Hello,

We sell accessories to people who film themselves: teachers, cooks, fitness coaches. They work alone, walk out of frame and have nobody to turn the camera. We want a tabletop phone holder that turns by itself to keep a face or an object in the picture. Our phone app does the recognition and sends "left" and "right" over Bluetooth. We plan on 200,000 a year.

It should follow someone walking briskly past two metres away, so 50 degrees a second, and go round and round without ever having to unwind. Aim up and down, at least 30 degrees each way, and portrait or landscape are chosen before the shot and must then stay put.

It has to take phones 65 to 80 mm wide, up to 10 mm thick and 160 mm tall, with a payload of 0.3 kg. With the heaviest phone it must stand freely on a table at any setting. It should also fit a normal photo tripod (1/4-20 UNC, ISO 1222).

Power is 4.5 V from ordinary AA cells (IEC LR6), which users change without tools. A set should last eight hours of filming.

It travels in a bag. Please keep the base within 105 mm across, the empty holder within 190 mm high, and the whole within 300 g including cells. Use is indoors and dry, 5 to 40 °C.

People are rough with these things. It must survive someone twisting the phone round by hand with 0.6 N m, a 30 N push backwards at the phone while the base is held, 50 N pulling on whatever grips the phone, and a 30 N jab on any control.

Could you propose a design?

Regards

# The design

**What the phone does to the holder**

The worst phone weighs 300 g and is 160 mm tall. Upright on a ledge 13 mm above the tilt axis, its centre lies 93 mm up. I allow 37° of tilt, which puts that centre about 60 mm off the vertical axis. The tilt joint must then hold 0.3 × 9.8 × 0.06 = 0.18 N m, or 0.2 with the arm and clamp.

Turning is light work. The phone's inertia at that radius is 0.3 × 0.06² = 0.0011 kg m², and reaching 50°/s in a tenth of a second takes 0.01 N m. Rough hands ask for far more than the filming does.

**One driven axis, and no wire across it**

Only left and right must follow the subject. A motor for tilt would need wires through a joint that turns without end, hence a slip ring. I drive pan alone, and set tilt, roll and grip by hand. Motor, cells and board all stay in the base.

The three AA cells lie side by side at the bottom, where their weight helps. Stood on end under the drive they would add 50.5 − 14.5 = 36 mm to a height of 167, which breaks the 190 limit. The drive sits above them. The board stands upright behind the front button, so the switch is soldered straight to it.

**600:1 in three steps**

A size 130 brushed motor turns at about 5,000 rpm under 0.4 mN m. For 50°/s, or 8.3 rpm, I need 600:1. Spur pairs of about 4:1 would take five stages and could be pushed back by the phone. A single-start worm on 40 teeth, then 12 on 45 and 10 on 40, does it in three, and the worm holds the head with the current off.

At an estimated 25% efficiency the head gets 0.4 × 600 × 0.25 = 60 mN m, against 10 for the phone. The rest is for friction in the bearing and journal. Stalled, the motor gives 1.5 × 600 × 0.25 = 225 mN m. The app's picture closes the loop, so there is no encoder.

The motor is wound for 2.7 V. Cells run down to 1 V each give 3 V, and I allow 0.3 V for fuse, bridge and shunt. Wound for 4.5 V, it would then make 6,800 × 3 / 4.5 = 4,530 rpm even without load, where 5,000 are needed. On fuller cells the chip pulses the current, so that the motor gets 2.7 V on average and its stall torque stays at 1.5 mN m. Without that it would be 1.5 × 4.5 / 2.7 = 2.5 mN m, or 375 at the head.

Stalled, this winding draws 0.67 A. The chip cuts it off after a second above 0.42 A. The fuse holds 0.5 A and trips at 1 A, so it bears that second.

**A hand on the phone**

The worm can't be driven backwards, so a twist by hand would land on the gear teeth. With 15 N at the end of a landscape phone, 80 mm out, that is 1.2 N m. I estimate that the teeth yield near 0.9.

The output gear is therefore only clamped to the neck's spindle. A disc spring presses it with 210 N against the bearing's inner ring. With friction of 0.2 and contact radii of 5.8 and 4.6 mm, it slips at 210 × 0.2 × 10.4 = 440 N mm. That is above the motor's stall and below the teeth's limit.

**Carrying a tall mast on a small neck**

The neck runs in a 6800 ball bearing under the deck. The output gear's sleeve runs in a plain journal 17 mm lower, which is enough at 8 rpm. A 30 N push at the clamp, 79 mm above the bearing, bends the 10 mm spindle with 2,360 / 97 = 24 MPa. The neck is PC-ABS for that reason.

The collar overlaps the deck's hole with 0.3 mm of gap. Indoors that replaces a seal.

**Joints set by hand**

For tilt, the arm's cheeks straddle the neck's lug. An M4 screw and two disc springs squeeze them with 225 N. Two faces at a mean radius of 5.5 mm and friction of 0.25 hold 0.6 N m, three times the load, with nothing to tighten in use.

For roll, a knob on an M4 bolt draws the clamp against the arm. The user takes the phone out, turns the clamp and puts the phone back, because a tall phone would strike the ledge on the way round.

**Gripping 65 to 80 mm**

A screw clamp is slow, so two sprung jaws slide out 22 mm each and open from 56 to 100 mm. Each has its own extension spring, with 6 N shut and 14 N fully open. Silicone pads grip the edges, and hooks stand 12 mm ahead of the back pad. Both jaws are the same moulding, turned half round.

In landscape the lower jaw comes down toward the ledge. An 80 mm phone puts the jaw's outer face 49 mm below the roll axis, and there are 51. A 300 g phone can also sag about 4 mm on the springs, so with the widest ones the jaw comes to rest on the ledge's rubber pad.

**Making 200,000 a year**

At this volume the plastic pieces are injection moulded. Housings, arm and clamp are ABS; neck and jaws, which take the knocks, are PC-ABS. The gears alternate acetal and PA6, so unlike plastics run together. Walls need draft, and the hollowed flank of the shell needs two slides.

The cell contacts are stamped from nickel-plated spring steel. Pads and the foot ring are die-cut, except the keyed jaw pads, which are pressed in silicone. The brass tripod insert is turned and moulded into the cover. The jaw springs are coiled from spring steel wire. Motor, bearing, disc springs, pins, screws and connectors are bought.

**Wires and assembly**

There are four wires: two from the cells and two to the motor. Their plugs are of different sizes and can't be swapped. Ribs with slots grip the wires.

The bearing and light guide go into the deck, and the deck onto the shell. The shell is then turned over. The gear case, with its pins and board, is screwed to the deck and clamps the shell between them. The button snaps in from the front. The neck comes through the bearing and takes gear, spring, washer and screw. The two compound gears drop onto their pins in sight, and the lid brings the motor. The chassis with the cell bay closes the drive.

The bottom cover twists on by 20° and a sprung stud locks it. A fingertip pushes the stud in to change cells. Arm and clamp come last.

**Check against the brief**

- **Size:** met. The base is 104 mm across. The empty holder is 167 mm high, and 188 at the worst roll angle with the jaws shut.
- **Mass:** met, with 12 g to spare. The holder comes to about 219 g and three cells of 23 g to 69, together 288 g.
- **Phones:** met for width and thickness, upright and in landscape. The 160 mm height is met too, as nothing closes the holder above the jaws.
- **Tilt and roll:** the range is met at ±37°. The friction is to be tested.
- **Turning:** endless rotation is met. The 50°/s rests on the estimated motor load and is to be tested, also with cells at 1 V, where the motor should still get its 2.7 V.
- **Bluetooth:** not shown yet. The radio chip is planned but isn't on the modelled board; it must be chosen and laid out, and the link tried with your app.
- **Eight hours:** to be tested. While it turns, the motor draws 0.4 × 0.67 / 1.5 = 0.18 A plus its idle current. At 1.2 V a cell the pulses take that from the cells for 2.7 / 3.3 = 82% of the time, and the electronics draw 0.02 A. If the head never pauses, cells of 2 Ah last eight hours only with an idle current under 0.10 A. At 0.15 A the head may turn for 85% of the time.
- **Power and tripod:** met, with three LR6 cells behind a cover that opens by hand, and a 1/4-20 socket.
- **Standing freely:** met. The bottom cover has a brim 104 mm across and stands on a rubber ring whose edge is 50 mm out. At full tilt the 300 g phone puts the common centre of mass near 34 mm, which is 50 − 34 = 16 mm inside. With three feet under a 93 mm base, the support between two feet would be only 25.7 mm from the axis. A phone of that height would stand on them up to about 160 g, and the heaviest could fall over. Three feet never rock, but with them a 105 mm base would gain only 3 mm, and the cure by ballast would be about 190 g, where the mass limit leaves 18. The ring may rock a little on an uneven table.
- **0.6 N m twist:** to be tested. The clutch should slip first, but its friction will vary.
- **30 N push:** missed at the top of a tall phone, and to be tested at the clamp. The tilt joint slips first, at 0.6 N m, and the arm comes to rest against its stop. For a push at the clamp I find 24 MPa in the neck and about 26 in the arm, before any notch effect. The top edge of a 160 mm phone, leaning on that stop, is 159 mm above the bearing. There the neck sees 30 × 159 / 97 = 49 MPa, about where PC-ABS yields, and the arm over 60, where ABS yields near 40. The arm's root must be thicker, and so must the spindle, in a larger bearing.
- **50 N on a jaw:** to be tested. The stop peg sees only 50 / (3 × 1.5) = 11 MPa. But the pads stand 13 mm ahead of the jaw's tongue, which bends with 50 × 13 / 29 = 22 MPa, and with more when one finger takes the whole pull.
- **30 N on the button:** to be tested. The switch itself is the stop and takes the whole push, so it must be rated for 30 N, or the button's legs must meet the board first.
- **30 N on the other controls:** the knob loads the arm like a push at the clamp, only forward, and is to be tested with it. The cover's latch stud misses: its tongue would bend with 30 × 19 / 4.9 = 116 MPa, and needs a rib behind it as a stop.
- **Indoor use, 5 to 40 °C:** not shown yet. ABS softens only near 90 °C, but cells give less at 5 °C, and at 40 °C plastic creeps under the clutch and tilt springs. Running time and both slip torques must be measured at these limits.

design.py (build123d, millimetres) builds the pieces and their assembly, and ends with product, the parts list, where each made piece names the folder of its shop programs. Its other words: bodies: what moves as one, the first standing still; joins: how the copies of a body hold; joints: a tree, each at 0 in the pose drawn; after: joints that move first; holds_by: the pair that keeps a setting, or hand, or load; loose: taken away before the rest moves; stops: copies that meet at the end of a range; couples: gears, screws, belts and cables; springs: their two ends; cables: drawn only; order: each copy with the way it comes from, and how far; show: about six seconds of the product at work; comes_out: pulls right out; prop: only held or worked on; carries: the load of its use; yearly: how many are made in a year; spec: the ratings, loads, sizes and flows of such a product; turn: leaves its place by turning; drives: what moves each axis; tools: tool points with their payload. Part 1 of 2:

FILE: design.py
"""360 degree object tracking phone holder: one driven pan axis; tilt, roll and jaws are set by hand."""
import functools
import math

from build123d import *


DRAFT = 0.6  # degrees, on deep walls along a pull
CUT = Mode.SUBTRACT
ALONG_X = Plane.YZ  # sketches in (y, z), drawn out toward +x
TO_FRONT = Plane.XZ  # sketches in (x, z), drawn out toward -y

# Thread-forming screws of 2.2 mm and their bosses
SCREW_D, SCREW_L, PILOT_D, CLEAR_D, HEAD_ROOM, BOSS_D = 2.2, 8, 1.8, 2.4, 4.8, 5

# Shell. Rows: height, front, side, rear, and where the section is widest. The waist is the floor of the scoop.
BELL = [(5, 46.5, 46.5, 46.5, 0), (13, 46.1, 45.8, 45.8, 0), (21, 45.3, 43.9, 44, 0), (29, 43.9, 41, 41.6, 0), (37, 41.9, 37.8, 38.8, 0),
        (45, 39.3, 34.7, 35.7, 0), (53, 36, 31.9, 32.7, 0), (61, 32.1, 30.1, 30.3, 0), (69, 27.4, 28.8, 28.5, 0), (77, 22, 28.1, 27.1, 0)]
WAIST = [(13, 48.6, 48, 47.8, 1.9), (21, 46.4, 43, 43.1, 0.5), (29, 45, 39, 39.2, -0.8), (37, 44.1, 35.7, 35.8, -1.5),
         (45, 42.5, 33.2, 33.1, -1.8), (53, 40.9, 31.6, 31, -2), (61, 39.1, 30.9, 29.7, -1.8), (69, 37.4, 31, 29.2, -1.5)]
SCOOP = [(48, 65.8), (-14.4, 46.6), (-22.6, 40.6), (-26.2, 30.8), (-23.8, 23.2), (-15, 20.4), (48, 20.4)]  # its edge, seen from the side
SEAM_Z, FOOT_R = BELL[0][:2]
SHELL_WALL = 1.9
RIM_Z, RIM_SLOPE = 69, 4.5  # the shell's top edge falls toward the front
SEAT_Z, SEAT = 66, (28.25, 26.9, 26.4)  # floor and outline of the deck's seat
TOP_WALL_Z = SEAT_Z - 2
TONGUE_R, TONGUE_FOOT, TONGUE_FLARE, TONGUE_BACK = 8, 38, 5, 22.5
TONGUE_BEVEL = 0.8  # the shell's edge round the tongue's tip
TONGUE_LUG_Z = 39.1
GAP = 0.15  # between mouldings that lie side by side
GATE_ROOM, GATE_ROOM_W = 0.6, 6.4  # room for a gate's vestige where two pieces meet
POST_R, POST_ANGLES = 40.6, (54, 126, 246, 294)  # posts for the chassis

# Top deck
DECK = [(37, 41.3, 35, 35, 0), (43, 39.4, 33, 33, 0), (49, 37.1, 31.1, 31, 0), (55, 34.4, 29.3, 29, 0), (60, 31.8, 28, 27.5, 0),
        (64, 29.4, 27.1, 26.6, 0), (66, 28.1, 26.75, 26.25, 0), (68, 26.9, 26.35, 26.05, 0), (69.7, 25.9, 25.6, 25.85, 0), (71.3, 24.9, 24.3, 25.5, 0)]
DECK_Z = DECK[-1][0]
DECK_UNDER = DECK_Z - 2
DECK_HOLE, TICKS, TICK_R = 15.5, 36, 19
BUTTON_Z, BUTTON_W, BUTTON_H, BUTTON_FACE, BUTTON_LEAN, BUTTON_CROWN = 48.1, 12.2, 15.2, 37.7, 22.5, 29
BUTTON_SEAT, BUTTON_SKIRT, BUTTON_TRAVEL, BUTTON_STOP = 29.6, 1.1, 0.25, 1  # its skirt runs in a sleeve of the tongue, which ends at the seat
BUTTON_BARB, BUTTON_SLIT, BUTTON_LEG, SWITCH_WAY = 0.6, 1, 5, (7, 31.8)  # two legs snap behind the sleeve, which is slotted for the switch to pass
BUTTON_PAD, BUTTON_PAD_T, BUTTON_PAD_SQUEEZE = 3.6, 1, 0.4  # soft foam that takes up the play down to the switch, and goes solid before the legs reach the board
PINHOLE_X, PINHOLE_Z, PINHOLE_D = 3.7, 58.7, 1.2
GUIDE_SEAT, GUIDE_T = BUTTON_SEAT - 0.1, 1.3

# Pan bearing 6800 and spindle
BEARING_BORE, BEARING_D, BEARING_W = 10, 19, 5
BEARING_Z = DECK_UNDER - BEARING_W
BEARING_BOSS_D, BEARING_BOSS_Z, BEARING_GRIP = 22.2, 61.5, 2.2
SHOULDER_D, SLEEVE_D, SPINDLE_D, SPINDLE_END_D, SPINDLE_PLAY, SPINDLE_PILOT_Z = 12.6, 13.2, 9.9, 9, 0.1, 55
TURRET_R, TURRET_ANGLES = 15.2, (30, 150, 270)
TURRET_SOCKET_Z, TURRET_SEAT_Z = TOP_WALL_Z - 1.2, TOP_WALL_Z - 3

# Bottom cover, with a brim against tipping, and the rubber ring that it stands on
FOOT_H, FOOT_T, FOOT_RING = 0.4, 1, (39.3, 50)  # the ring's inner and outer radius
COVER_FLOOR, COVER_EDGE_R, BRIM_R = FOOT_H + 2.4, 1, 52
HOOK_R, HOOK_T, HOOK_LIP, HOOK_PLAY, TWIST = 37.4, 2.6, 1.9, 0.15, 20  # twist hooks; the rubber ring hides their windows
HOOK_W, KEY_HOOK_W = 9, 6  # the rear hook and its slot are narrower, so that the cover goes on only where its latch meets the hole
HOOKS = list(zip((90, 210, 330), (KEY_HOOK_W, HOOK_W, HOOK_W)))
INSERT_D, INSERT_L, INSERT_Z, TRIPOD_D, TRIPOD_PITCH = 9, 6.5, FOOT_H, 6.35, 1.27  # tripod socket 1/4-20 UNC, ISO 1222, flush with the underside
INSERT_GROOVE, INSERT_CHAMFER = (2.5, 4.3), 0.5
LATCH_AT, LATCH_D, LATCH_PLAY, LATCH_DEPTH, LATCH_DISH_D = (7, -30.8), 9, 0.3, 1, 14  # a push stud of the chassis stands in a hole of the cover
LATCH_L, LATCH_TOE, LATCH_SLOT = 19, 2, 1.2  # its spring tongue

# Chassis and cell bay for three IEC LR6 cells
PLATE_R, PLATE_Z = 44.2, SEAM_Z + 1.8
WIRE_D, RED_FORK, BLACK_FORK, FORK_Z = 1, (33.5, 2), (-18, -27.5), 10
CELL_D, CELL_L, CELL_NUB, CELL_PITCH, CELL_Z = 14.3, 50.3, 1.2, 14.7, 15.3
BAY_X, BAY_Y, BAY_Z, BAY_END, BAY_WALL, BAY_ROOF = 27.6, 22.2, 22.8, 2.2, 2, 1.5
FINGER_D, FINGER_Y, FINGER_Z = 14, BAY_Y + 2, 19  # room for a fingertip beside the rear cell
POLE_X, POLE_BAR = 16, (6, 1.2)  # polarity marks
CELL_PLAY, CELL_STOP_Y, CELL_STOP_Z = 0.45, (3.45, 4.85), 14  # a rib on each side of a leaf stops the cell before the leaf takes a set
CONTACT_T, CONTACT_W, CONTACT_R, CONTACT_TOP = 0.2, 6, 0.8, 24
CONTACT_BACK, CONTACT_GRIP, CONTACT_LEAF, CONTACT_TIP, CONTACT_TAG = 6, 0.6, 8.2, 7.8, 3.5  # each leaf is a bow, whose root and tip both bear on the wall
CONTACT_LEAN, CONTACT_FREE, CONTACT_LEAD_IN, TAG_LEAN, TAG_HOLE, TAG_EDGE, BRIDGE_H = 16.5, 6, 18, 35, 1.2, 1.7, 3.5
CLIP_GRIP = 0.2  # each contact is bent so much narrower than the wall that it straddles
CLIP_RUNS = (CONTACT_BACK, BAY_END - CLIP_GRIP - 2 * CONTACT_R, CONTACT_GRIP, CONTACT_LEAF, CONTACT_TIP)
CLIP_X = BAY_X + BAY_END - CLIP_GRIP / 3
CLIP_BENDS = (90, 90, -CONTACT_LEAN, CONTACT_LEAN + CONTACT_LEAD_IN)

# Gear train, 600:1: worm on 40, 12 on 45, 10 on 40
FINE, COARSE, SHIFT, BACKLASH = 0.5, 0.8, 0.35, 0.14  # each tooth is thinner by BACKLASH modules
WORM_WHEEL, FIRST_PINION, SECOND_WHEEL, SECOND_PINION, OUTPUT_WHEEL = 40, 12, 45, 10, 40
WORM_D, WORM_HUB, WORM_THREAD, WORM_LEAD = 6, 4.5, 9.5, math.pi * FINE
FACE, OUTPUT_FACE, PIN_D, PIN_L, FIRST_PIN_Z, SECOND_PIN_Z = 3, 5, 2, 20, 28.4, 33
WORM_Z, SECOND_Z, OUTPUT_Z = 34.2, 37, 42.6
PIN_PLAY, PIN_GRIP, WORM_GRIP = 0.15, 0.02, 0.05  # in the gears, in the case, and on the knurl of the motor's shaft
PINION_LEAD_IN, WHEEL_LEAD_IN = 0.6, 0.3  # chamfers on the tooth ends that slide into mesh
SECOND_ANGLE, FIRST_ANGLE, MOTOR_ANGLE = -35, 79.5, 15
MOTOR_W, MOTOR_H, MOTOR_L, MOTOR_SETBACK, SHAFT_D, WORM_START = 20, 15, 25, 11.5, 2, 2.5
BUSH_D, TERMINAL_X, MOTOR_PAD, SNAP_X = 6.15, 7.5, (18, 12), (-17, -9)

# Slip clutch: a disc spring DIN 2093 C18 on the spindle's end presses the output gear against the bearing's inner ring
CLUTCH_SPRING, CLUTCH_H, CLUTCH_WASHER = (9.2, 18, 0.45), 0.65, (4.3, 12, 1)  # bore, outside, thickness; the spring is 1.05 high when free
CLUTCH_Z = OUTPUT_Z + OUTPUT_FACE - 2.2  # the underside of the gear's web
SPINDLE_Z = CLUTCH_Z - CLUTCH_H
SPINDLE_SCREW_Z = SPINDLE_Z - CLUTCH_WASHER[2]

# Gear case, its lid and the board
LID_Z, CASE_Z, CEILING_Z, DOME_Z, CASE_WALL = 24.5, 26, 42, 48.4, 1.5
CASE_R, FIRST_LOBE_R, SECOND_LOBE_R, DOME_R, CASE_FRONT, CASE_DRAFT = 31.4, 12.9, 14.3, 19.5, 25.7, 2
PINION_DOME_R, JOURNAL_L, EAR_BACK, JOURNAL_D = 7.4, 3, 18.4, SLEEVE_D + 0.6
NOTCH_ANGLE, NOTCH_WIRE_Z = MOTOR_ANGLE + 174, 31.5
LID_SCREWS = [(12.5, 24.8), (-22.8, -16), (1, -22.4)]
BOARD_W, BOARD_T, BOARD_FOOT, BOARD_SHOULDER, BOARD_TOP, BOARD_TOP_W, BOARD_SCREW_X = 34, 1.2, 18, 52.5, 61, 19, 11
BOARD_Y = CASE_FRONT + BOARD_T
FIRST_TOP, SECOND_TOP = CEILING_Z - GATE_ROOM - (WORM_Z - FACE / 2), DOME_Z - GATE_ROOM - SECOND_Z  # both are gated on the hub's end
SWITCH_H, SOCKET_X, SOCKET_Z, PLUG_OUT = 4.3, 5.4, 21.9, 4.8
CELL_PLUG, MOTOR_PLUG = (7.9, 5.5, 5.8, 3.8), (6, 3.7, 4.5, 2.4)  # JST PH and ZH: the socket's width and height, then the plug's
STEM_END = BOARD_Y + SWITCH_H + BUTTON_PAD_T - BUTTON_PAD_SQUEEZE

# Neck and arm. The arm is drawn about the tilt axis.
HINGE_Z, TILT = 81.5, 37
LUG_R, LUG_W, LUG_FLARE, COLLAR_D, COLLAR_Z = 7.5, 19.8, 8, 21.4, DECK_Z + 0.3
CHEEK_R, LEDGE, LEDGE_FRONT, ARM_FACE, ARM_BACK, ARM_SPLIT = 9.8, 12.6, 13.6, 11.4, 15.5, 13
ARM_W, ARM_FRONT_W, ARM_TOP_R, ARM_L, ARM_EDGE_R = 28.8, 25.6, 13.4, 64, 0.5
POCKET_FRONT, POCKET_BACK, POCKET_TOP = 10.4, 11, 9.8
LEDGE_PAD, PAD_T, THIN_PAD_T, PAD_R = (22, 22.5), 1.5, 1, 0.6
CAP_D, CAP_X, CAP_END, CAP_BOSS_D = 18, 13.6, 18.2, 13.6
CAP_BOSS_H, CAP_FLATS, CAP_PLAY, CAP_BEAD, CAP_BEAD_Z, CAP_BARB, CAP_BARB_ARC = 2.6, 11.4, 0.1, 0.35, 0.9, 0.42, 30
HINGE_SEAT, DISC_H = 11.8, 0.44
M4_CLEAR, M4_FLATS, M4_GRIP = 4.3, 7, 0.06
KNOB_D, KNOB_H, KNOB_RIBS = 22, 8.2, 22
KNOB_NUT, WASHER_T, ROLL_BOLT_L = (5.6, 4.7), 0.8, 18  # the hole and the length of a short M4 heat-set insert

# Clamp. Its pieces are drawn about the roll axis, with z from the arm's face toward the phone.
CLAMP_X, CLAMP_Y, CLAMP_FLOOR, CLAMP_RIM, CLAMP_FRONT = 28.9, 16.2, 1.8, 9, 11.6
LANE, LANE_PLAY = (5.1, 14.3), 0.2
CLAMP_SCREWS, BOLT_SEAT, SPIGOT_D = (-22.5, -12.5, 12.5, 22.5), CLAMP_RIM, 9
BACK_PAD, BACK_PAD_HOLE, BACK_PAD_Z = (54, 19.8), 13.5, CLAMP_FRONT - 0.4
CLAMP_SCREW_Z, CLAMP_SCREW_L = BACK_PAD_Z - 2, 6.5
JAW_X, JAW_Y, JAW_TIP, JAW_VALLEY, JAW_HOOK, JAW_TRAVEL = 36.9, 21.5, 26.1, 14.6, 26.6, 22
JAW_HOOK_ROOT, JAW_HOOK_T = 2.3, 1.1  # a phone 12 thick lies between the back pad and the hooks
JAW_PAD, JAW_PLUG, JAW_PAD_T, JAW_PAD_AT = (6.8, 10.8), (5.2, 7, 3.6), 0.9, (17, 18.2)
JAW_PLUG_GRIP = 0.6  # the silicone is squeezed by a tenth
TONGUE_END, CHANNEL_W, CHANNEL_FLOOR, STOP_PEG, STOP_PEG_W = -22.4, 5.5, 3.6, (3.6, 7.6), 3
BODY_POST, JAW_POST, POST_W, POST_NOSE = -23.5, 20.5, 2.2, 0.8  # the facing sides of the two posts that a spring is hooked on
SPRING_D, SPRING_WIRE, SPRING_FREE, SPRING_COILS = 5, 0.6, 28, 43  # lengths leave out the 2.2 of each hook that lies round its post
PHONE = (56.4, 116.5, 9.4)


def polar(r, angle):
    return Vector(r * math.cos(math.radians(angle)), r * math.sin(math.radians(angle)))


def slope(angle):
    return math.tan(math.radians(angle))


SECOND_AT = polar(COARSE * (SECOND_PINION + OUTPUT_WHEEL) / 2, SECOND_ANGLE)
FIRST_AT = SECOND_AT + polar(FINE * (FIRST_PINION + SECOND_WHEEL) / 2, FIRST_ANGLE)
PINS = [(FIRST_AT, FIRST_PIN_Z), (SECOND_AT, SECOND_PIN_Z)]
SHAFT_WAY = polar(1, MOTOR_ANGLE)
MOTOR_AT = FIRST_AT + polar((FINE * WORM_WHEEL + WORM_D) / 2, MOTOR_ANGLE + 90) - SHAFT_WAY * MOTOR_SETBACK
CRADLE = Plane(MOTOR_AT, x_dir=SHAFT_WAY, z_dir=(0, 0, 1))  # on the floor under the motor's face, x along its shaft
MOTOR = Plane(MOTOR_AT + (0, 0, WORM_Z), x_dir=polar(1, MOTOR_ANGLE - 90), z_dir=SHAFT_WAY)
LEDGE_SEAT = Plane((0, ARM_FACE, LEDGE - 1), x_dir=(1, 0, 0), z_dir=(0, -slope(DRAFT), 1))
LEDGE_PAD_BACK = LEDGE_PAD[1] + 0.2 - LEDGE_FRONT - ARM_FACE
LANE_Y = sum(LANE) / 2
JAW_OPEN = PHONE[0] / 2 - (CLAMP_X - JAW_PAD_T)
SPRING_L, SPRING_Z = JAW_POST + JAW_OPEN - BODY_POST, CHANNEL_FLOOR + SPRING_D / 2 + 0.1
POST_FOOT = SPRING_Z - SPRING_WIRE  # each hook lies on a pedestal


def peg(at, d, z0, z1, mode=Mode.ADD, draft=DRAFT, on=Plane.XY):
    """A round boss or hole, d across at z0, that narrows toward z1 by its draft."""
    x, y = tuple(at)[:2]
    start = Plane(on.from_local_coords((x, y, z0)), x_dir=on.x_dir, z_dir=on.z_dir * math.copysign(1, z1 - z0))
    h = abs(z1 - z0)
    add(Solid.make_cone(d / 2, d / 2 - h * slope(draft), h, start) if draft else Solid.make_cylinder(d / 2, h, start), mode=mode)


def pad(xs, ys, z0, z1, mode=Mode.ADD, draft=DRAFT, r=0, on=Plane.XY):
    """A rib, block or pocket that spans xs and ys at z0 and narrows toward z1 by its draft; r rounds its corners."""
    ends = []
    for z, less in ((z0, 0), (z1, abs(z1 - z0) * slope(draft))):
        with BuildSketch(on.offset(z), mode=Mode.PRIVATE) as end, Locations((sum(xs) / 2, sum(ys) / 2)):
            size = abs(xs[1] - xs[0]) - 2 * less, abs(ys[1] - ys[0]) - 2 * less
            RectangleRounded(*size, r - less) if r else Rectangle(*size)
        ends.append(end.sketch.face())
    loft(ends, ruled=True, mode=mode)


def prism(points, z0, z1, mode=Mode.ADD, draft=0, r=0, on=Plane.XY):
    """A polygon drawn out from z0 to z1, narrowing by its draft; r rounds its corners."""
    with BuildSketch(on.offset(z0), mode=Mode.PRIVATE) as outline:
        Polygon(*points, align=None)
        if r:
            fillet(outline.vertices(), r)
    extrude(outline.sketch, amount=abs(z1 - z0), dir=on.z_dir * math.copysign(1, z1 - z0), taper=draft, mode=mode)


def turned(points, mode=Mode.ADD):
    """A profile of (radius, height) revolved about z."""
    with BuildSketch(Plane.XZ, mode=Mode.PRIVATE) as profile:
        Polygon(*points, align=None)
    revolve(profile.sketch, Axis.Z, mode=mode)


def lead_in(at, d, z, way, size=0.3, on=Plane.XY):
    """The chamfer at the mouth of a hole that runs from z the given way."""
    peg(at, d + 2 * size, z, z + way * (size + 0.1), CUT, 45, on)


def pilot(at, z0, z1, d=PILOT_D, on=Plane.XY, draft=DRAFT):
    """A cored hole for a thread-forming screw or a pin."""
    peg(at, d, z0, z1, CUT, draft, on)
    lead_in(at, d, z0, math.copysign(1, z1 - z0), on=on)


def hexagon(flats):
    return [tuple(polar(flats / math.sqrt(3), 60 * k))[:2] for k in range(6)]


def around(size):
    return -size / 2, size / 2


def radial(angle):
    return Plane.XY.rotated((0, 0, angle))


def egg(z, front, side, rear, widest=0, less=0, seam=0):
    """A level section of the base: two half ellipses that meet where it is widest. seam: 0 starts it at the rear, 180 at the front."""
    points = []
    for step in range(24):
        way = polar(1, seam + 15 * step)
        reach = rear - widest if way.X > 0 else front + widest
        points.append(Vector(-(side - less) * way.Y, widest + (reach - less) * way.X, z))
    return Wire([Edge.make_spline(points, periodic=True, parameters=list(range(25)))])


@functools.cache
def bell(less):
    """A body that follows bell and waist, so much inside them."""
    whole = Solid.make_loft([egg(*row, less) for row in BELL])
    waist = Solid.make_loft([egg(*row, less, 180) for row in WAIST])
    scoop = Solid.make_cylinder(60, WAIST[-1][0] - WAIST[0][0] - 2, Plane.XY.offset(WAIST[0][0] + 1)).cut(waist)
    return whole.cut(scoop).solid()


@functools.cache
def deck_body(less=0):
    return Solid.make_loft([egg(*row, less) for row in DECK])


def tongue(less=0):
    """The outline of the deck's tongue, drawn out through the front of the base."""
    r, low, flare = TONGUE_R - less, TONGUE_FOOT + TONGUE_R, TONGUE_FLARE + less
    neck = Vector(r + 0.3, SEAT_Z + 1.2 - TONGUE_FLARE)
    with BuildSketch(TO_FRONT.offset(TONGUE_BACK + less), mode=Mode.PRIVATE) as outline:
        with BuildLine():
            ThreePointArc((-r, low), (0, low - r), (r, low))
            Line((r, low), neck)
            RadiusArc(neck, neck + (flare, flare), flare)
            Line(neck + (flare, flare), (neck.X + flare + 0.3, 80))
            mirror(about=Plane.YZ, objects=edges().filter_by(lambda e: e.center().X > 1))
            Line((neck.X + flare + 0.3, 80), (-neck.X - flare - 0.3, 80))
        make_face()
    return Solid.extrude(outline.sketch.face(), (0, -30, 0))


def button_outline(y0, y1, more=0, draft=0):
    """The button's oval, drawn out toward the front."""
    with BuildSketch(TO_FRONT.offset(y0), mode=Mode.PRIVATE) as oval, Locations((0, BUTTON_Z)):
        SlotOverall(BUTTON_H + 2 * more, BUTTON_W + 2 * more, rotation=90)
    return extrude(oval.sketch, amount=y1 - y0, taper=draft, mode=Mode.PRIVATE)


def button_hole():
    """The bore of the tongue's sleeve."""
    return button_outline(BUTTON_SEAT - 1, 45, GAP, -DRAFT)


def tongue_bevel():
    """A cone that stands square on the leaning front, and breaks the shell's edge round the tongue's tip."""
    lean = Plane((0, -BUTTON_FACE - 1, TONGUE_FOOT + TONGUE_R), x_dir=(1, 0, 0), z_dir=(0, -1, slope(BUTTON_LEAN - 2)))
    return Solid.make_cone(TONGUE_R + TONGUE_BEVEL - 2, TONGUE_R + TONGUE_BEVEL + 3, 5, lean.offset(-2.6))


def scoop_outline(x0, x1):
    """The scoop's edge, drawn out along x."""
    with BuildSketch(ALONG_X.offset(x0), mode=Mode.PRIVATE) as outline:
        with BuildLine():
            Polyline(*SCOOP[-2:], *SCOOP[:2])
            Spline(*SCOOP[1:-1], tangents=[Vector(SCOOP[1]) - Vector(SCOOP[0]), (1, 0)])
        make_face()
    return Solid.extrude(outline.sketch.face(), (x1 - x0, 0, 0))


def make_shell():
    with BuildPart() as scoop:
        add(scoop_outline(-50, 50))
        add(Solid.make_loft([egg(*row, seam=180) for row in WAIST]), mode=CUT)
    with BuildPart() as room:
        add(bell(SHELL_WALL))
        split(bisect_by=Plane.XY.offset(TOP_WALL_Z), keep=Keep.BOTTOM)
    with BuildPart() as fittings:
        for angle in POST_ANGLES:
            peg((POST_R, 0), BOSS_D, PLATE_Z, 42, draft=-DRAFT, on=radial(angle))
            pad((POST_R + 1.5, 50), around(1.6), PLATE_Z + 0.5, 24, draft=-DRAFT, on=radial(angle))
        pad((PLATE_R - 1.1, 50), around(1.3), SEAM_Z + 0.3, 20, draft=-DRAFT)  # key for the chassis
        add(bell(SHELL_WALL / 2), mode=Mode.INTERSECT)
    with BuildPart() as shell:
        add(Solid.make_loft([egg(*row) for row in BELL]))
        add(scoop.part, mode=CUT)
        split(bisect_by=Plane((0, 0, RIM_Z), z_dir=(0, -slope(RIM_SLOPE), 1)), keep=Keep.BOTTOM)
        add(room.part, mode=CUT)
        add(Solid.make_loft([egg(SEAT_Z, *SEAT), egg(SEAT_Z + 8, *SEAT, less=-0.15)]), mode=CUT)
        add(fittings.part)
        # A lug that backs the tip of the tongue
        prism([(-41.6, 33.5), (-40.3, 39), (-37, 39), (-37.1, 37.2)], -2.5, 2.5, on=ALONG_X)
        add(tongue(), mode=CUT)
        add(tongue_bevel(), mode=CUT)
        prism([(-38.9, 37.7), (-38.4, TONGUE_LUG_Z), (-37.1, TONGUE_LUG_Z), (-37.15, 37.7)], -2.3, 2.3, on=ALONG_X)
        peg((0, 0), BEARING_BOSS_D + 2 * GAP, SEAT_Z, TOP_WALL_Z, CUT, 0)
        for angle in TURRET_ANGLES:
            peg(polar(TURRET_R, angle), BOSS_D + 2 * GAP, SEAT_Z, TOP_WALL_Z, CUT, 0)
        for angle in POST_ANGLES:
            pilot(polar(POST_R, angle), PLATE_Z, 22)
    return shell.part


def make_deck():
    with BuildPart() as room:
        add(deck_body(SHELL_WALL))
        split(bisect_by=Plane.XY.offset(DECK_UNDER), keep=Keep.BOTTOM)
        # Left standing: the button's sleeve, and above it the light guide's seat
        pad(around(2 * TONGUE_R + 2), (-45, 0.02 - GUIDE_SEAT), PINHOLE_Z + 2.5, TONGUE_FOOT - 2, CUT)
    with BuildPart() as outline:
        pad(around(80), around(80), SEAT_Z, 80, draft=0)
        add(tongue(GAP))
    with BuildPart() as deck:
        add(deck_body())
        add(outline.part, mode=Mode.INTERSECT)
        add(room.part, mode=CUT)
        add(button_hole(), mode=CUT)
        pad(around(30), (SEAT[2] - GATE_ROOM, 40), SEAT_Z, DECK_Z, CUT, -DRAFT)  # a flat for the gate, down in the shell's seat
        # The sleeve clears the switch on its way up, and the shell's lug
        pad(around(SWITCH_WAY[0] + 0.2), (-SWITCH_WAY[1], 1 - BUTTON_SEAT), TONGUE_FOOT, BUTTON_Z - 3, CUT)
        pad(around(5.2), (-39.05, -36.8), TONGUE_FOOT, TONGUE_LUG_Z + GAP, CUT)
        for side in (-1, 1):
            peg((side * PINHOLE_X, PINHOLE_Z), PINHOLE_D, GUIDE_SEAT - 1, 40, CUT, 0, TO_FRONT)
        # Bearing seat and screw bosses
        peg((0, 0), BEARING_BOSS_D + 0.15, DECK_UNDER, BEARING_BOSS_Z, draft=1)
        peg((0, 0), BEARING_D - 0.06, DECK_UNDER, DECK_UNDER - BEARING_GRIP, CUT, 0)
        peg((0, 0), BEARING_D - 0.06, DECK_UNDER - BEARING_GRIP, BEARING_BOSS_Z, CUT, -1.2)
        lead_in((0, 0), BEARING_D + 0.15, BEARING_BOSS_Z, 1)
        peg((0, 0), DECK_HOLE, DECK_UNDER, DECK_Z, CUT, -3)
        for angle in TURRET_ANGLES:
            peg(polar(TURRET_R, angle), BOSS_D, DECK_UNDER, TURRET_SOCKET_Z)
            pilot(polar(TURRET_R, angle), TURRET_SOCKET_Z, DECK_UNDER + 0.4)
        with BuildSketch(Plane.XY.offset(DECK_Z)), PolarLocations(TICK_R, TICKS):
            Rectangle(4, 0.6)
        extrude(amount=-0.25, mode=CUT)
    return deck.part


def button_dome(less=0):
    """The leaning cylinder that gives the button's face the curve of the tongue."""
    lean = Plane((0, -BUTTON_FACE, BUTTON_Z), x_dir=(1, 0, 0), z_dir=(0, slope(BUTTON_LEAN), 1))
    return lean * Solid.make_cylinder(BUTTON_CROWN - less, 40, Plane((0, BUTTON_CROWN, -20)))


def button_slits(mode=CUT):
    """The slits that free a leg on each side of the button's skirt."""
    half = (BUTTON_H - BUTTON_W) / 2
    for side in (-1, 1):
        for way in (-1, 1):
            span = (BUTTON_Z + way * half, BUTTON_Z + way * (half + BUTTON_SLIT + 0.1))
            pad((side * 4, side * (BUTTON_W / 2 + 0.5)), span, BUTTON_SEAT, BUTTON_SEAT + BUTTON_LEG, mode, on=TO_FRONT)


def make_button():
    back, r, stop = BUTTON_SEAT, BUTTON_W / 2, BOARD_Y + BUTTON_STOP
    with BuildPart() as room:
        add(button_outline(back, 45, -BUTTON_SKIRT, DRAFT))
        add(button_dome(1.5), mode=Mode.INTERSECT)
    with BuildPart() as button:
        add(button_outline(back, 45, 0, DRAFT))
        add(button_dome(), mode=Mode.INTERSECT)
        fillet(button.faces().sort_by(Axis.Y)[0].edges(), 0.5)
        add(room.part, mode=CUT)
        # Two barbed legs, whose ends stand just off the board when the switch is pressed, and the stem that carries the pad
        button_slits()
        barb = [(r - BUTTON_SKIRT, back), (r + BUTTON_BARB, back), (r + BUTTON_BARB - 0.02, back - 0.3), (r - 0.1, stop), (r - BUTTON_SKIRT + 0.1, stop)]
        for side in (-1, 1):
            prism([(side * x, -y) for x, y in barb], *(BUTTON_Z + z for z in around(BUTTON_H - BUTTON_W)))
        peg((0, BUTTON_Z), BUTTON_PAD, BUTTON_FACE - 1.1, STEM_END, on=TO_FRONT)
    return button.part


def make_light_guide():  # two pins on a bar, and a leg that the board stands behind
    with BuildPart() as guide:
        pad(around(2 * PINHOLE_X + 2.4), around(2.2), 0, -GUIDE_T, r=0.8)
        peg((0, 0), 1.6, -GUIDE_T, BOARD_Y + 0.3 - GUIDE_SEAT)
        for side in (-1, 1):
            peg((side * PINHOLE_X, 0), PINHOLE_D + 0.02, 0, 2, draft=0)
            peg((side * PINHOLE_X, 0), PINHOLE_D + 0.02, 2, 2.2, draft=35)
    return guide.part


def hook_window(angle, width):
    """The room under a twist hook's lip, which the mould reaches through the floor; the lip's leading end is a ramp."""
    reach, under, end = (HOOK_R + HOOK_T, HOOK_R + HOOK_T + HOOK_LIP + GAP), PLATE_Z + HOOK_PLAY, width / 2 + 0.1
    pad(reach, around(width + 0.4), 0, under, CUT, on=radial(angle))
    ramp = [(end - 2, under - 0.1), (end, under - 0.1), (end, under + 0.5)]
    prism(ramp, reach[0] + under * slope(DRAFT), reach[1] - 0.1, CUT, on=ALONG_X.rotated((0, 0, angle)))


def insert_outline(bore):
    """The tripod insert's half section: a groove and a knurl key it into the plastic."""
    r, (low, high), less = INSERT_D / 2, INSERT_GROOVE, INSERT_CHAMFER
    return [(bore / 2, 0), (r, 0), (r, low), (r - less, low), (r - less, high), (r, high), (r, INSERT_L - less), (r - less, INSERT_L), (bore / 2, INSERT_L)]


def latch_hole(mode=CUT):
    """The cover's hole for the push stud, with a dish for the fingertip."""
    hole, land = LATCH_D + 2 * LATCH_PLAY, COVER_FLOOR - LATCH_DEPTH - 0.2
    with BuildSketch(Plane.XZ, mode=Mode.PRIVATE) as section:
        Polygon((0, FOOT_H), (LATCH_DISH_D / 2, FOOT_H), (hole / 2, land), (hole / 2, COVER_FLOOR), (0, COVER_FLOOR), align=None)
    add(Pos(*LATCH_AT) * revolve(section.sketch, Axis.Z, mode=Mode.PRIVATE), mode=mode)


def make_bottom_cover():
    rest = CELL_Z - CELL_D / 2
    with BuildPart() as cover:
        peg((0, 0), 2 * BRIM_R, COVER_FLOOR, FOOT_H, draft=1)
        peg((0, 0), 2 * FOOT_R, SEAM_Z, FOOT_H + 1, draft=1)
        fillet(cover.edges().sort_by(Axis.Z)[0], COVER_EDGE_R)
        chamfer(cover.edges().sort_by(Axis.Z)[-1], 0.3)
        peg((0, 0), 2 * (PLATE_R + 0.25), SEAM_Z, COVER_FLOOR, CUT, 1)
        fillet(cover.edges().filter_by_position(Axis.Z, COVER_FLOOR - 0.01, COVER_FLOOR + 0.01), 1)
        # Ribs, the ring that the cells lie on and the tripod boss
        turned([(19.7, COVER_FLOOR), (21, COVER_FLOOR), (20.9, rest), (19.8, rest)])
        for angle in range(30, 390, 60):
            pad((5, HOOK_R + 0.3), around(1.1), COVER_FLOOR, SEAM_Z - 0.3, on=radial(angle))
        peg((0, 0), INSERT_D + 5, COVER_FLOOR, rest - 0.1)
        turned([(r, INSERT_Z + z) for r, z in insert_outline(0)], CUT)
        latch_hole()
        for angle, width in HOOKS:
            pad((HOOK_R, HOOK_R + HOOK_T + HOOK_LIP), around(width), COVER_FLOOR, PLATE_Z + 2, on=radial(angle))
            hook_window(angle, width)
        inner, outer = FOOT_RING
        turned([(inner - GAP, 0), (outer + GAP, 0), (outer + GAP, FOOT_T), (inner - GAP, FOOT_T)], CUT)
    return cover.part


def make_foot_ring():
    return ring(2 * FOOT_RING[0], 2 * FOOT_RING[1], FOOT_T)


def make_tripod_insert():
    with BuildPart() as insert:
        turned(insert_outline(TRIPOD_D))
    return insert.part


def arc_slot(r0, r1, start, end):
    """A slot through the chassis plate between two radii and two angles."""
    with BuildSketch(Plane.XY.offset(SEAM_Z), mode=Mode.PRIVATE) as slot:
        with BuildLine():
            for r in (r0, r1):
                CenterArc((0, 0), r, start, end - start)
            for angle in (start, end):
                Line(polar(r0, angle), polar(r1, angle))
        make_face()
    extrude(slot.sketch, amount=PLATE_Z - SEAM_Z, dir=(0, 0, 1), mode=CUT)


def wire_fork(span, at, z0, z, top, on):
    """A rib that spans outward on its plane, with a slot that grips a wire at height z."""
    pad(span, around(1.6), z0, top, on=on)
    pad((at - 0.45 * WIRE_D, at + 0.45 * WIRE_D), around(3), z - WIRE_D / 2 - 0.1, top, CUT, -DRAFT, on=on)


def head_rooms(mode=CUT):
    """Holes in the bay's roof for the heads of the gear lid's screws."""
    for at in LID_SCREWS:
        peg(at, HEAD_ROOM + 0.4, BAY_Z - 0.5, LID_Z, mode, -DRAFT)


def latch_tongue(more, z0, z1, mode):
    """The outline of the latch's spring tongue, from its root to its round end."""
    (x, y), width = LATCH_AT, LATCH_D + 2 * more
    with BuildSketch(Plane.XY.offset(z0), mode=Mode.PRIVATE) as outline, Locations((x + LATCH_TOE, y)):
        Circle(width / 2)
        Rectangle(LATCH_L + LATCH_TOE, width, align=(Align.MAX, Align.CENTER))
    extrude(outline.sketch, amount=z1 - z0, mode=mode)


def cell_stops(side, y, plus):
    """Two ribs that stop one end of a cell, at the plus end by its shoulder; their ramps lead it in."""
    face = CELL_L / 2 + CELL_PLAY - (CELL_NUB if plus else 0)
    knee, root = face + (BAY_Z - CELL_STOP_Z) * slope(DRAFT), BAY_X + BAY_END / 2
    section = [(face, BAY_Z), (knee, CELL_STOP_Z), (BAY_X + 0.3, PLATE_Z), (root, PLATE_Z), (root, BAY_Z)]
    with BuildPart(mode=Mode.PRIVATE) as ribs:
        for way in (-1, 1):
            pad((0, side * (BAY_X + BAY_END)), [y + way * edge for edge in CELL_STOP_Y], BAY_Z, PLATE_Z)
        prism([(side * x, z) for x, z in section], -BAY_Y, BAY_Y, Mode.INTERSECT, on=TO_FRONT)
    add(ribs.part)


def make_chassis():
    roof, wall_top = BAY_Z + BAY_ROOF, CONTACT_TOP - CONTACT_T
    with BuildPart() as chassis:
        peg((0, 0), 2 * PLATE_R, SEAM_Z, PLATE_Z, draft=1)
        chamfer(chassis.edges().sort_by(Axis.Z)[-1], 0.4)
        peg((0, 0), 2 * PLATE_R, SEAM_Z, SEAM_Z - 1.2, draft=5)  # centres the cover
        peg((0, 0), 2 * PLATE_R - 2.4, SEAM_Z, SEAM_Z - 1.2, CUT, -5)
        pad(around(2 * (BAY_X + BAY_END)), around(2 * (BAY_Y + BAY_WALL)), roof, PLATE_Z, draft=-DRAFT, r=4.9)
        peg((0, FINGER_Y), FINGER_D + 2 * BAY_WALL, PLATE_Z, FINGER_Z + BAY_WALL)
        pad(around(2 * BAY_X), around(2 * BAY_Y), BAY_Z, SEAM_Z, CUT, -DRAFT, r=2.8)
        peg((0, FINGER_Y), FINGER_D, SEAM_Z, FINGER_Z, CUT)
        for side in (-1, 1):
            pad(around(42), (side * CELL_PITCH / 2 - 0.6, side * CELL_PITCH / 2 + 0.6), BAY_Z, CELL_Z + 3.4)
            for row in (-1, 0, 1):  # each contact straddles the end wall, and its leaf passes through the roof
                span = (row * CELL_PITCH - CONTACT_W / 2 - GAP, row * CELL_PITCH + CONTACT_W / 2 + GAP)
                pad((side * (BAY_X - 4), side * BAY_X), span, BAY_Z - 0.5, roof, CUT, 0)
                prism([(side * x, z) for x, z in ((BAY_X - 1, wall_top - 1.6), (BAY_X + 0.6, wall_top), (BAY_X + BAY_END - 0.6, wall_top),
                                                  (BAY_X + BAY_END + 1, wall_top - 1.6), (BAY_X + BAY_END + 1, roof), (BAY_X - 1, roof))],
                      -span[0], -span[1], CUT, on=TO_FRONT)
                plus = side == (1 if row else -1)
                cell_stops(side, row * CELL_PITCH, plus)
                with BuildSketch(Plane.XY.offset(BAY_Z)), Locations((side * POLE_X, row * CELL_PITCH)):
                    Rectangle(*POLE_BAR)
                    if plus:
                        Rectangle(*POLE_BAR, rotation=90)
                extrude(amount=0.3, mode=CUT)
        head_rooms()
        for angle in POST_ANGLES:
            peg(polar(POST_R, angle), CLEAR_D, SEAM_Z, PLATE_Z, CUT, 0)
        pad((PLATE_R - 1.3, 50), around(1.3 + 2 * GAP), 0, PLATE_Z, CUT, 0)
        inner, outer = HOOK_R - 0.25, HOOK_R + HOOK_T + 0.5
        for angle, width in HOOKS:  # a slot for each hook, wide where the lip comes through, and a rib beside it
            half = math.degrees(math.atan(width / 2 / HOOK_R))
            entry = angle - TWIST - half - 0.5
            arc_slot(inner, outer, entry, angle + half + 0.1)
            arc_slot(HOOK_R, outer + HOOK_LIP, entry, entry + 2 * half + 1)
            with BuildSketch(Plane.XZ.rotated((0, 0, entry - 2))):
                near, far = outer + HOOK_LIP + 0.15, PLATE_R - 0.5
                Polygon((near, PLATE_Z), (far, PLATE_Z), (far - 0.06, PLATE_Z + 3), (near + 0.06, PLATE_Z + 3), align=None)
            revolve(axis=Axis.Z, revolution_arc=TWIST + 25)
        # The latch: a hollow stud on a spring tongue. Twisting the cover pushes it toward the root, and its toe then props it on the cover's floor.
        latch_tongue(LATCH_SLOT, SEAM_Z, PLATE_Z, CUT)
        latch_tongue(0, SEAM_Z, PLATE_Z, Mode.ADD)
        (x, y), tip = LATCH_AT, COVER_FLOOR - LATCH_DEPTH
        peg(LATCH_AT, LATCH_D - 0.1, SEAM_Z, tip)
        pad((x + 3, x + LATCH_D / 2 + LATCH_TOE - 0.3), (y - 1, y + 1), SEAM_Z, COVER_FLOOR + GAP)
        peg(LATCH_AT, LATCH_D - 3.2, PLATE_Z, tip + 1.5, CUT, 1)
        wire_fork((BAY_X + 1, RED_FORK[0] + 2.2), RED_FORK[0], PLATE_Z, FORK_Z, FORK_Z + 2.2, Plane((0, RED_FORK[1], 0)))
        wire_fork((BAY_Y + 1, 2.2 - BLACK_FORK[1]), -BLACK_FORK[1], PLATE_Z, FORK_Z, FORK_Z + 2.2, Plane((BLACK_FORK[0], 0, 0), x_dir=(0, -1, 0), z_dir=(0, 0, 1)))
    return chassis.part


def strip(runs, bends, start, heading):
    """The side view of a bent contact strip: straight runs with a bend between each two, from its start at a heading."""
    radius, at, sides = CONTACT_R + CONTACT_T / 2, Vector(start), ([], [])
    for run, bend in zip(runs, (*bends, 0)):
        across, end = polar(CONTACT_T / 2, heading + 90), at + polar(run, heading)
        centre, out = end + polar(radius, heading + math.copysign(90, bend)), heading - math.copysign(90, bend)
        for side, way in zip(sides, (1, -1)):
            side.append(Edge.make_line(at + across * way, end + across * way))
            if bend:
                r = radius - way * math.copysign(CONTACT_T / 2, bend)
                side.append(Edge.make_three_point_arc(*(centre + polar(r, out + bend * k / 2) for k in range(3))))
        at, heading = centre + polar(radius, out + bend), heading + bend
    ends = [Edge.make_line(sides[0][k] @ t, sides[1][k] @ t) for k, t in ((0, 0), (-1, 1))]
    return Plane.XZ * Face(Wire([*sides[0], *sides[1], *ends]))


def make_bridge_contact():  # two leaves on one back plate; origin: the plate's lower edge, on the wall
    with BuildPart() as contact:
        extrude(strip(CLIP_RUNS, CLIP_BENDS, (CONTACT_T / 2, 0), 90), amount=(CELL_PITCH + CONTACT_W) / 2, both=True)
        pad((-10, -0.5), around(CELL_PITCH - CONTACT_W), -CONTACT_TOP, 10, CUT, 0)
        pad((-1, 1), around(CELL_PITCH - CONTACT_W), BRIDGE_H, 10, CUT, 0)
    return contact.part


def make_end_contact():  # one leaf and a solder tag
    radius = CONTACT_R + CONTACT_T / 2
    tag_root = Vector(CONTACT_T / 2 + radius, 0) + polar(radius, 180 + TAG_LEAN)
    tag_end, tag_hole = (tag_root + polar(run, TAG_LEAN - 90) for run in (CONTACT_TAG, CONTACT_TAG - TAG_EDGE))
    with BuildPart() as contact:
        extrude(strip((CONTACT_TAG, *CLIP_RUNS), (-TAG_LEAN, *CLIP_BENDS), tag_end, 90 + TAG_LEAN), amount=CONTACT_W / 2, both=True)
        peg((0, 0), TAG_HOLE, -0.5, 0.5, CUT, 0, Plane((tag_hole.X, 0, tag_hole.Y), z_dir=(1, 0, slope(TAG_LEAN))))
    return contact.part


def teeth(module, count, shift, z0, z1):
    """A spur gear with 20 degree involute teeth, the first on +x."""
    pitch, pressure = module * count / 2, math.radians(20)
    base, root, tip = pitch * math.cos(pressure), pitch - module * (1.25 - shift), pitch + module * (1 + shift - 0.1 * (shift > 0))

    def half(r):
        roll = math.acos(min(base / r, 1))
        at_pitch = (math.pi / 2 + 2 * shift * math.tan(pressure) - BACKLASH) / count
        return math.degrees(at_pitch + math.tan(pressure) - pressure - math.tan(roll) + roll)

    start, step, outline = max(base, root), 360 / count, []
    radii = [start + (tip - start) * (k / 4) ** 1.5 for k in range(5)]
    for angle in (step * k for k in range(count)):
        for way in (-1, 1):
            outline.append(Edge.make_spline([polar(r, angle + way * half(r)) for r in radii]))
            if start > root:
                outline.append(Edge.make_line(*(polar(r, angle + way * half(start)) for r in (root, start))))
        outline.append(Edge.make_three_point_arc(*(polar(tip, angle + way * half(tip)) for way in (-1, 0, 1))))
        outline.append(Edge.make_three_point_arc(*(polar(root, angle + a) for a in (half(start), step / 2, step - half(start)))))
    extrude(Pos(0, 0, z0) * Face(Wire(outline)), amount=z1 - z0, dir=(0, 0, 1))


def tooth_lead_in(module, count, shift, z, depth):
    """The chamfer on the ends of a gear's teeth, from its face at z."""
    pitch = module * (count / 2 + shift)
    turned([(pitch - 0.25 * module, z), (pitch + 1.25 * module, z), (pitch + 1.25 * module, z + depth)], CUT)


def compound_gear(wheel, wheel_shift, module, pinion, top):
    """A wheel with a cored web and a pinion above it, free on a pin. The wheel's underside is at z = 0."""
    with BuildPart() as gear:
        teeth(FINE, wheel, wheel_shift, 0, FACE)
        if wheel_shift:
            tooth_lead_in(FINE, wheel, wheel_shift, 0, WHEEL_LEAD_IN)
        teeth(module, pinion, SHIFT, FACE, top - 0.3)
        tooth_lead_in(module, pinion, SHIFT, top - 0.3, -PINION_LEAD_IN)
        peg((0, 0), FINE * wheel - 4.4, 0, 1.2, CUT, 10)
        peg((0, 0), 4.4, 1.2, -1, draft=1)
        peg((0, 0), 4, top - 0.3, top, draft=0)
        peg((0, 0), PIN_D + PIN_PLAY, -1, top, CUT, 0)
        lead_in((0, 0), PIN_D + PIN_PLAY, -1, 1)
    return gear.part


def make_worm_gear():
    return compound_gear(WORM_WHEEL, 0, FINE, FIRST_PINION, FIRST_TOP)


def make_middle_gear():
    return compound_gear(SECOND_WHEEL, -SHIFT, COARSE, SECOND_PINION, SECOND_TOP)


def spindle(more=0):
    """The half section of the spindle's taper below the bearing, or of the bore that turns on it when the clutch slips."""
    return [((SPINDLE_D + more) / 2, BEARING_Z), ((SPINDLE_END_D + more) / 2, SPINDLE_Z), (0, SPINDLE_Z)]


def make_output_gear():
    top = OUTPUT_Z + OUTPUT_FACE
    with BuildPart() as gear:
        teeth(COARSE, OUTPUT_WHEEL, -SHIFT, OUTPUT_Z, top)
        tooth_lead_in(COARSE, OUTPUT_WHEEL, -SHIFT, OUTPUT_Z, WHEEL_LEAD_IN)
        peg((0, 0), COARSE * OUTPUT_WHEEL - 6.6, OUTPUT_Z, CLUTCH_Z - 0.7, CUT, 5)
        peg((0, 0), CLUTCH_SPRING[1] + 0.6, CLUTCH_Z - 0.7, CLUTCH_Z, CUT, 10)  # centres the spring
        peg((0, 0), SLEEVE_D, BEARING_Z, top, draft=-DRAFT)
        chamfer(gear.edges().sort_by(Axis.Z)[-1], 0.3)
        turned([(0, BEARING_Z), *spindle(SPINDLE_PLAY)], CUT)
        lead_in((0, 0), SPINDLE_D + SPINDLE_PLAY, BEARING_Z, -1)
    return gear.part


def make_worm():  # single start, right hand, module 0.5
    tip, root, length = WORM_D / 2 + FINE, WORM_D / 2 - 1.25 * FINE, WORM_HUB + WORM_THREAD
    half = lambda r: (WORM_LEAD / 2 + BACKLASH * FINE / 2) / 2 + (r - WORM_D / 2) * slope(20)
    with BuildPart() as groove:
        with BuildSketch(Plane.XZ):
            Polygon(*[(r, way * half(r)) for r, way in ((root, -1), (tip + 0.1, -1), (tip + 0.1, 1), (root, 1))], align=None)
        sweep(path=Edge.make_helix(WORM_LEAD, WORM_LEAD, WORM_D / 2), is_frenet=True)
    with BuildPart() as worm:
        turned([(0, 0), (root - 0.1, 0), (root - 0.1, WORM_HUB), (tip, WORM_HUB + 0.6), (tip, length - 0.6), (root - 0.1, length), (0, length)])
        for turn in range(2, 10):
            add(Pos(0, 0, turn * WORM_LEAD) * groove.part, mode=CUT)
        peg((0, 0), SHAFT_D - WORM_GRIP, 0, length, CUT, 0)
        lead_in((0, 0), SHAFT_D - WORM_GRIP, 0, 1)
    return worm.part


def case_outline(z0, z1, less=0, mode=Mode.ADD, draft=CASE_DRAFT, front=CASE_FRONT):
    """The gear case's plan: a round with a lobe for each compound gear and a flat for the board."""
    with BuildPart(mode=Mode.PRIVATE) as body:
        peg((0, 0), 2 * (CASE_R - less), z0, z1, draft=draft)
        for at, r in ((FIRST_AT, FIRST_LOBE_R), (SECOND_AT, SECOND_LOBE_R)):
            peg(at, 2 * (r - less), z0, z1, draft=draft)
        pad(around(90), (less - front, 50), z0, z1, Mode.INTERSECT, DRAFT * bool(less))
    add(body.part, mode=mode)


def wire_notch(mode=CUT):
    """The way out of the gear case for the motor's wires."""
    pad((CASE_R - 3, CASE_R + 1), around(7), CASE_Z, WORM_Z + 2, mode, on=radial(NOTCH_ANGLE))

def make_gear_case():
    bevel, shoulder, dome = CEILING_Z + CASE_WALL - 1.4, CEILING_Z + CASE_WALL, DOME_Z + CASE_WALL
    with BuildPart() as case:
        case_outline(CASE_Z, bevel)
        case_outline(bevel, shoulder, (bevel - CASE_Z) * slope(CASE_DRAFT), draft=45, front=CASE_FRONT + 5)
        for at, r in (((0, 0), DOME_R), (SECOND_AT, PINION_DOME_R)):
            peg(at, 2 * r, shoulder, dome, draft=1)
        peg((0, 0), BEARING_D - 0.05, BEARING_Z, dome, draft=-DRAFT)  # tower: holds the bearing's outer ring up
        chamfer(case.edges().sort_by(Axis.Z)[-1], 0.3)
        for angle in TURRET_ANGLES:
            peg(polar(TURRET_R, angle), 7.6, TOP_WALL_Z, dome, draft=-DRAFT)
        for side in (-1, 1):
            pad((side * BOARD_SCREW_X - 2.1, side * BOARD_SCREW_X + 2.1), (-CASE_FRONT - 1, -EAR_BACK), shoulder, BUTTON_Z + 2.6, r=0.8)
        split(bisect_by=TO_FRONT.offset(CASE_FRONT), keep=Keep.BOTTOM)
        case_outline(CASE_Z, CEILING_Z, CASE_WALL, CUT)
        for at, r in (((0, 0), DOME_R), (SECOND_AT, PINION_DOME_R)):
            peg(at, 2 * (r - CASE_WALL), CEILING_Z, DOME_Z, CUT, 1)
        peg((0, 0), JOURNAL_D, DOME_Z, DOME_Z + JOURNAL_L, CUT)  # greased plain journal for the output gear's sleeve, at 8 rpm
        lead_in((0, 0), JOURNAL_D, DOME_Z, 1)
        peg((0, 0), 16, BEARING_Z, DOME_Z + JOURNAL_L, CUT)
        for angle in TURRET_ANGLES:
            peg(polar(TURRET_R, angle), HEAD_ROOM, TURRET_SEAT_Z, DOME_Z, CUT, -DRAFT)
            peg(polar(TURRET_R, angle), CLEAR_D, TURRET_SEAT_Z, TOP_WALL_Z, CUT, 0)
            peg(polar(TURRET_R, angle), BOSS_D + GAP, TURRET_SOCKET_Z, TOP_WALL_Z, CUT, -8)
        peg(FIRST_AT, 4.3, CEILING_Z, FIRST_PIN_Z + PIN_L + 1.3, draft=-DRAFT)
        peg(SECOND_AT, 4.6, dome, SECOND_PIN_Z + PIN_L + 1.5)
        for (at, z), mouth in zip(PINS, (CEILING_Z, DOME_Z)):
            pilot(at, mouth, z + PIN_L, PIN_D - PIN_GRIP, draft=0)
        for at in LID_SCREWS:
            peg(at, BOSS_D - 0.3, CASE_Z, CEILING_Z, draft=-DRAFT)
            pilot(at, CASE_Z, CEILING_Z - 1)
        for side in (-1, 1):
            pilot((side * BOARD_SCREW_X, BUTTON_Z), CASE_FRONT, EAR_BACK - 0.5, on=TO_FRONT)
        wire_notch()
    return case.part


def snap_window(side, mode=CUT, foot=LID_Z):
    """The room under a snap arm's barb, which the mould reaches through the lid."""
    half = MOTOR_W / 2
    section = [(half - 1.9, foot), (half + 0.2, foot), (half + 0.2, CASE_Z), (half + 0.05, WORM_Z + 2), (half - 0.55, WORM_Z + 3.35), (half - 1.6, WORM_Z + 3.35)]
    prism([(side * y, z) for y, z in section], SNAP_X[0] - 0.2, SNAP_X[1] + 0.2, mode, on=Plane(MOTOR_AT, x_dir=CRADLE.y_dir, z_dir=SHAFT_WAY))


def make_gear_lid():
    half, fork, across = MOTOR_W / 2, BUSH_D / 2 + 0.05, Plane(MOTOR_AT, x_dir=CRADLE.y_dir, z_dir=SHAFT_WAY)
    with BuildPart() as lid:
        case_outline(LID_Z, CASE_Z + 1.5, -1.35, draft=1, front=CASE_FRONT + 5)
        case_outline(CASE_Z, CASE_Z + 1.5, -0.1, CUT, -5, CASE_FRONT + 5)  # the lip that is left centres the case
        split(bisect_by=TO_FRONT.offset(CASE_FRONT - 0.3), keep=Keep.BOTTOM)
        pad(around(90), (-40, -20), CASE_Z, CASE_Z + 2, CUT, 0)
        pad(around(GATE_ROOM_W), (CASE_R - CASE_WALL, 40), LID_Z, CASE_Z + 2, CUT, -DRAFT)  # under the case's gate
        for (at, z), top in zip(PINS, (WORM_Z - FACE / 2 - 1, SECOND_Z - 1)):
            peg(at, BOSS_D, CASE_Z, top)
            peg(at, PIN_D + 0.06, top, z - 0.3, CUT, 0)
            lead_in(at, PIN_D + 0.06, top, -1, 0.7)
        peg(SECOND_AT, 2.6, LID_Z, SECOND_PIN_Z - 1.5, CUT)
        # Motor cradle: a fork for the front bush, a stop behind the can and two snap arms
        pad((0.1, 1.6), around(11), CASE_Z, WORM_Z + 1.5, on=CRADLE)
        with BuildSketch(across):
            with Locations((0, WORM_Z)):
                Circle(fork)
            Polygon((-fork, WORM_Z), (fork, WORM_Z), (fork + 0.35, WORM_Z + 2), (-fork - 0.35, WORM_Z + 2), align=None)
        extrude(amount=2, mode=CUT)
        pad((-MOTOR_L - 1.6, -MOTOR_L - 0.1), around(10), CASE_Z, WORM_Z - 5.3, on=CRADLE)
        for side in (-1, 1):
            with BuildPart():
                arm = [(half - 0.55, CASE_Z), (half + 1.7, CASE_Z), (half + 1.3, WORM_Z + 5.6), (half + 0.5, WORM_Z + 5.6), (half - 0.55, WORM_Z + 3.8)]
                prism([(side * y, z) for y, z in arm], *SNAP_X, on=across)
                pad(SNAP_X, around(40), CASE_Z, CEILING_Z, Mode.INTERSECT, on=CRADLE)
            snap_window(side)
        wire_fork(around(6), 0, CASE_Z, NOTCH_WIRE_Z, WORM_Z + 1, Plane(polar(CASE_R - 0.6, NOTCH_ANGLE), x_dir=polar(1, NOTCH_ANGLE + 90), z_dir=(0, 0, 1)))
        for at in LID_SCREWS:
            peg(at, CLEAR_D, LID_Z, CASE_Z, CUT, 0)
    return lid.part


def slab(size, thickness, hole=0):
    """A pad that is cut from sheet."""
    with BuildPart() as sheet:
        with BuildSketch():
            RectangleRounded(*size, PAD_R)
            if hole:
                Circle(hole / 2, mode=CUT)
        extrude(amount=thickness)
    return sheet.part


def make_motor_pad():
    return slab(MOTOR_PAD, THIN_PAD_T)


def make_button_pad():
    return slab((BUTTON_PAD, BUTTON_PAD), BUTTON_PAD_T)


def board_outline():
    """The board's corners about its origin, the middle of the switch."""
    right = [(BOARD_W / 2, BOARD_FOOT), (BOARD_W / 2, BOARD_SHOULDER), (BOARD_TOP_W / 2, BOARD_TOP)]
    return [(x, z - BUTTON_Z) for x, z in right] + [(-x, z - BUTTON_Z) for x, z in reversed(right)]


def make_board():
    with BuildPart() as board:
        prism(board_outline(), 0, BOARD_T)
        for side in (-1, 1):
            peg((side * BOARD_SCREW_X, 0), CLEAR_D, 0, BOARD_T, CUT, 0)
    return board.part


def lug_outline(r, foot):
    """The lug seen along the tilt axis: round on top, with flanks that flare down to its foot."""
    touch = polar(r, LUG_FLARE) + (0, HINGE_Z)
    toe = touch.X + (touch.Y - foot) * slope(LUG_FLARE)
    with BuildSketch(ALONG_X, mode=Mode.PRIVATE) as outline:
        with BuildLine():
            ThreePointArc(touch, (0, HINGE_Z + r), (-touch.X, touch.Y))
            Polyline((-touch.X, touch.Y), (-toe, foot), (toe, foot), touch)
        make_face()
    return outline.sketch


def hinge_pocket(z, mode, less=0):
    """The room between the arm's cheeks, about a tilt axis at height z."""
    grow = CHEEK_R * slope(DRAFT) - less
    pad(around(LUG_W + 2 * grow), (-POCKET_FRONT - grow, POCKET_BACK + grow), z - CHEEK_R, z + POCKET_TOP, mode)


def make_neck():
    web, floor = 1.2, COLLAR_Z + 2.4
    with BuildPart() as pockets:  # the lug is cored from both sides
        extrude(lug_outline(LUG_R - 1.7, floor).moved(Pos(web, 0, 0)), amount=LUG_W / 2, dir=(1, 0, 0), taper=-DRAFT)
        peg((0, HINGE_Z), 7.6, web, LUG_W, CUT, on=ALONG_X)
        pad(around(2.2), (floor - 1, HINGE_Z), web, LUG_W, CUT, on=ALONG_X)
        mirror(about=Plane.YZ)
    with BuildPart() as neck:
        extrude(lug_outline(LUG_R, COLLAR_Z - 1), amount=LUG_W / 2 + 1, both=True, taper=DRAFT)
        split(bisect_by=Plane.XY.offset(COLLAR_Z), keep=Keep.TOP)
        turned([(0, COLLAR_Z), (COLLAR_D / 2, COLLAR_Z), (COLLAR_D / 2, COLLAR_Z + 0.5), (LUG_R, COLLAR_Z + 1.9), (0, COLLAR_Z + 1.9)])
        pad(around(LUG_W + 2 * (HINGE_Z - COLLAR_Z) * slope(DRAFT) - 0.04), around(40), COLLAR_Z, 100, Mode.INTERSECT)
        add(pockets.part, mode=CUT)
        for way in (-1, 1):
            peg((0, HINGE_Z), M4_CLEAR - 0.2, 0, way * LUG_W, CUT, -DRAFT, ALONG_X)
        # Shoulder, bearing seat and spindle
        seat = BEARING_BORE / 2
        turned([(0, COLLAR_Z), (SHOULDER_D / 2, COLLAR_Z), (SHOULDER_D / 2 - 0.05, DECK_UNDER), (seat, DECK_UNDER), (seat, BEARING_Z + 0.5), *spindle()])
        chamfer(neck.edges().group_by(Axis.Z)[0], 0.3)
        pilot((0, 0), SPINDLE_Z, SPINDLE_PILOT_Z, 4)
        pilot((0, 0), SPINDLE_PILOT_Z, COLLAR_Z + 0.8, 2.9)
    return neck.part
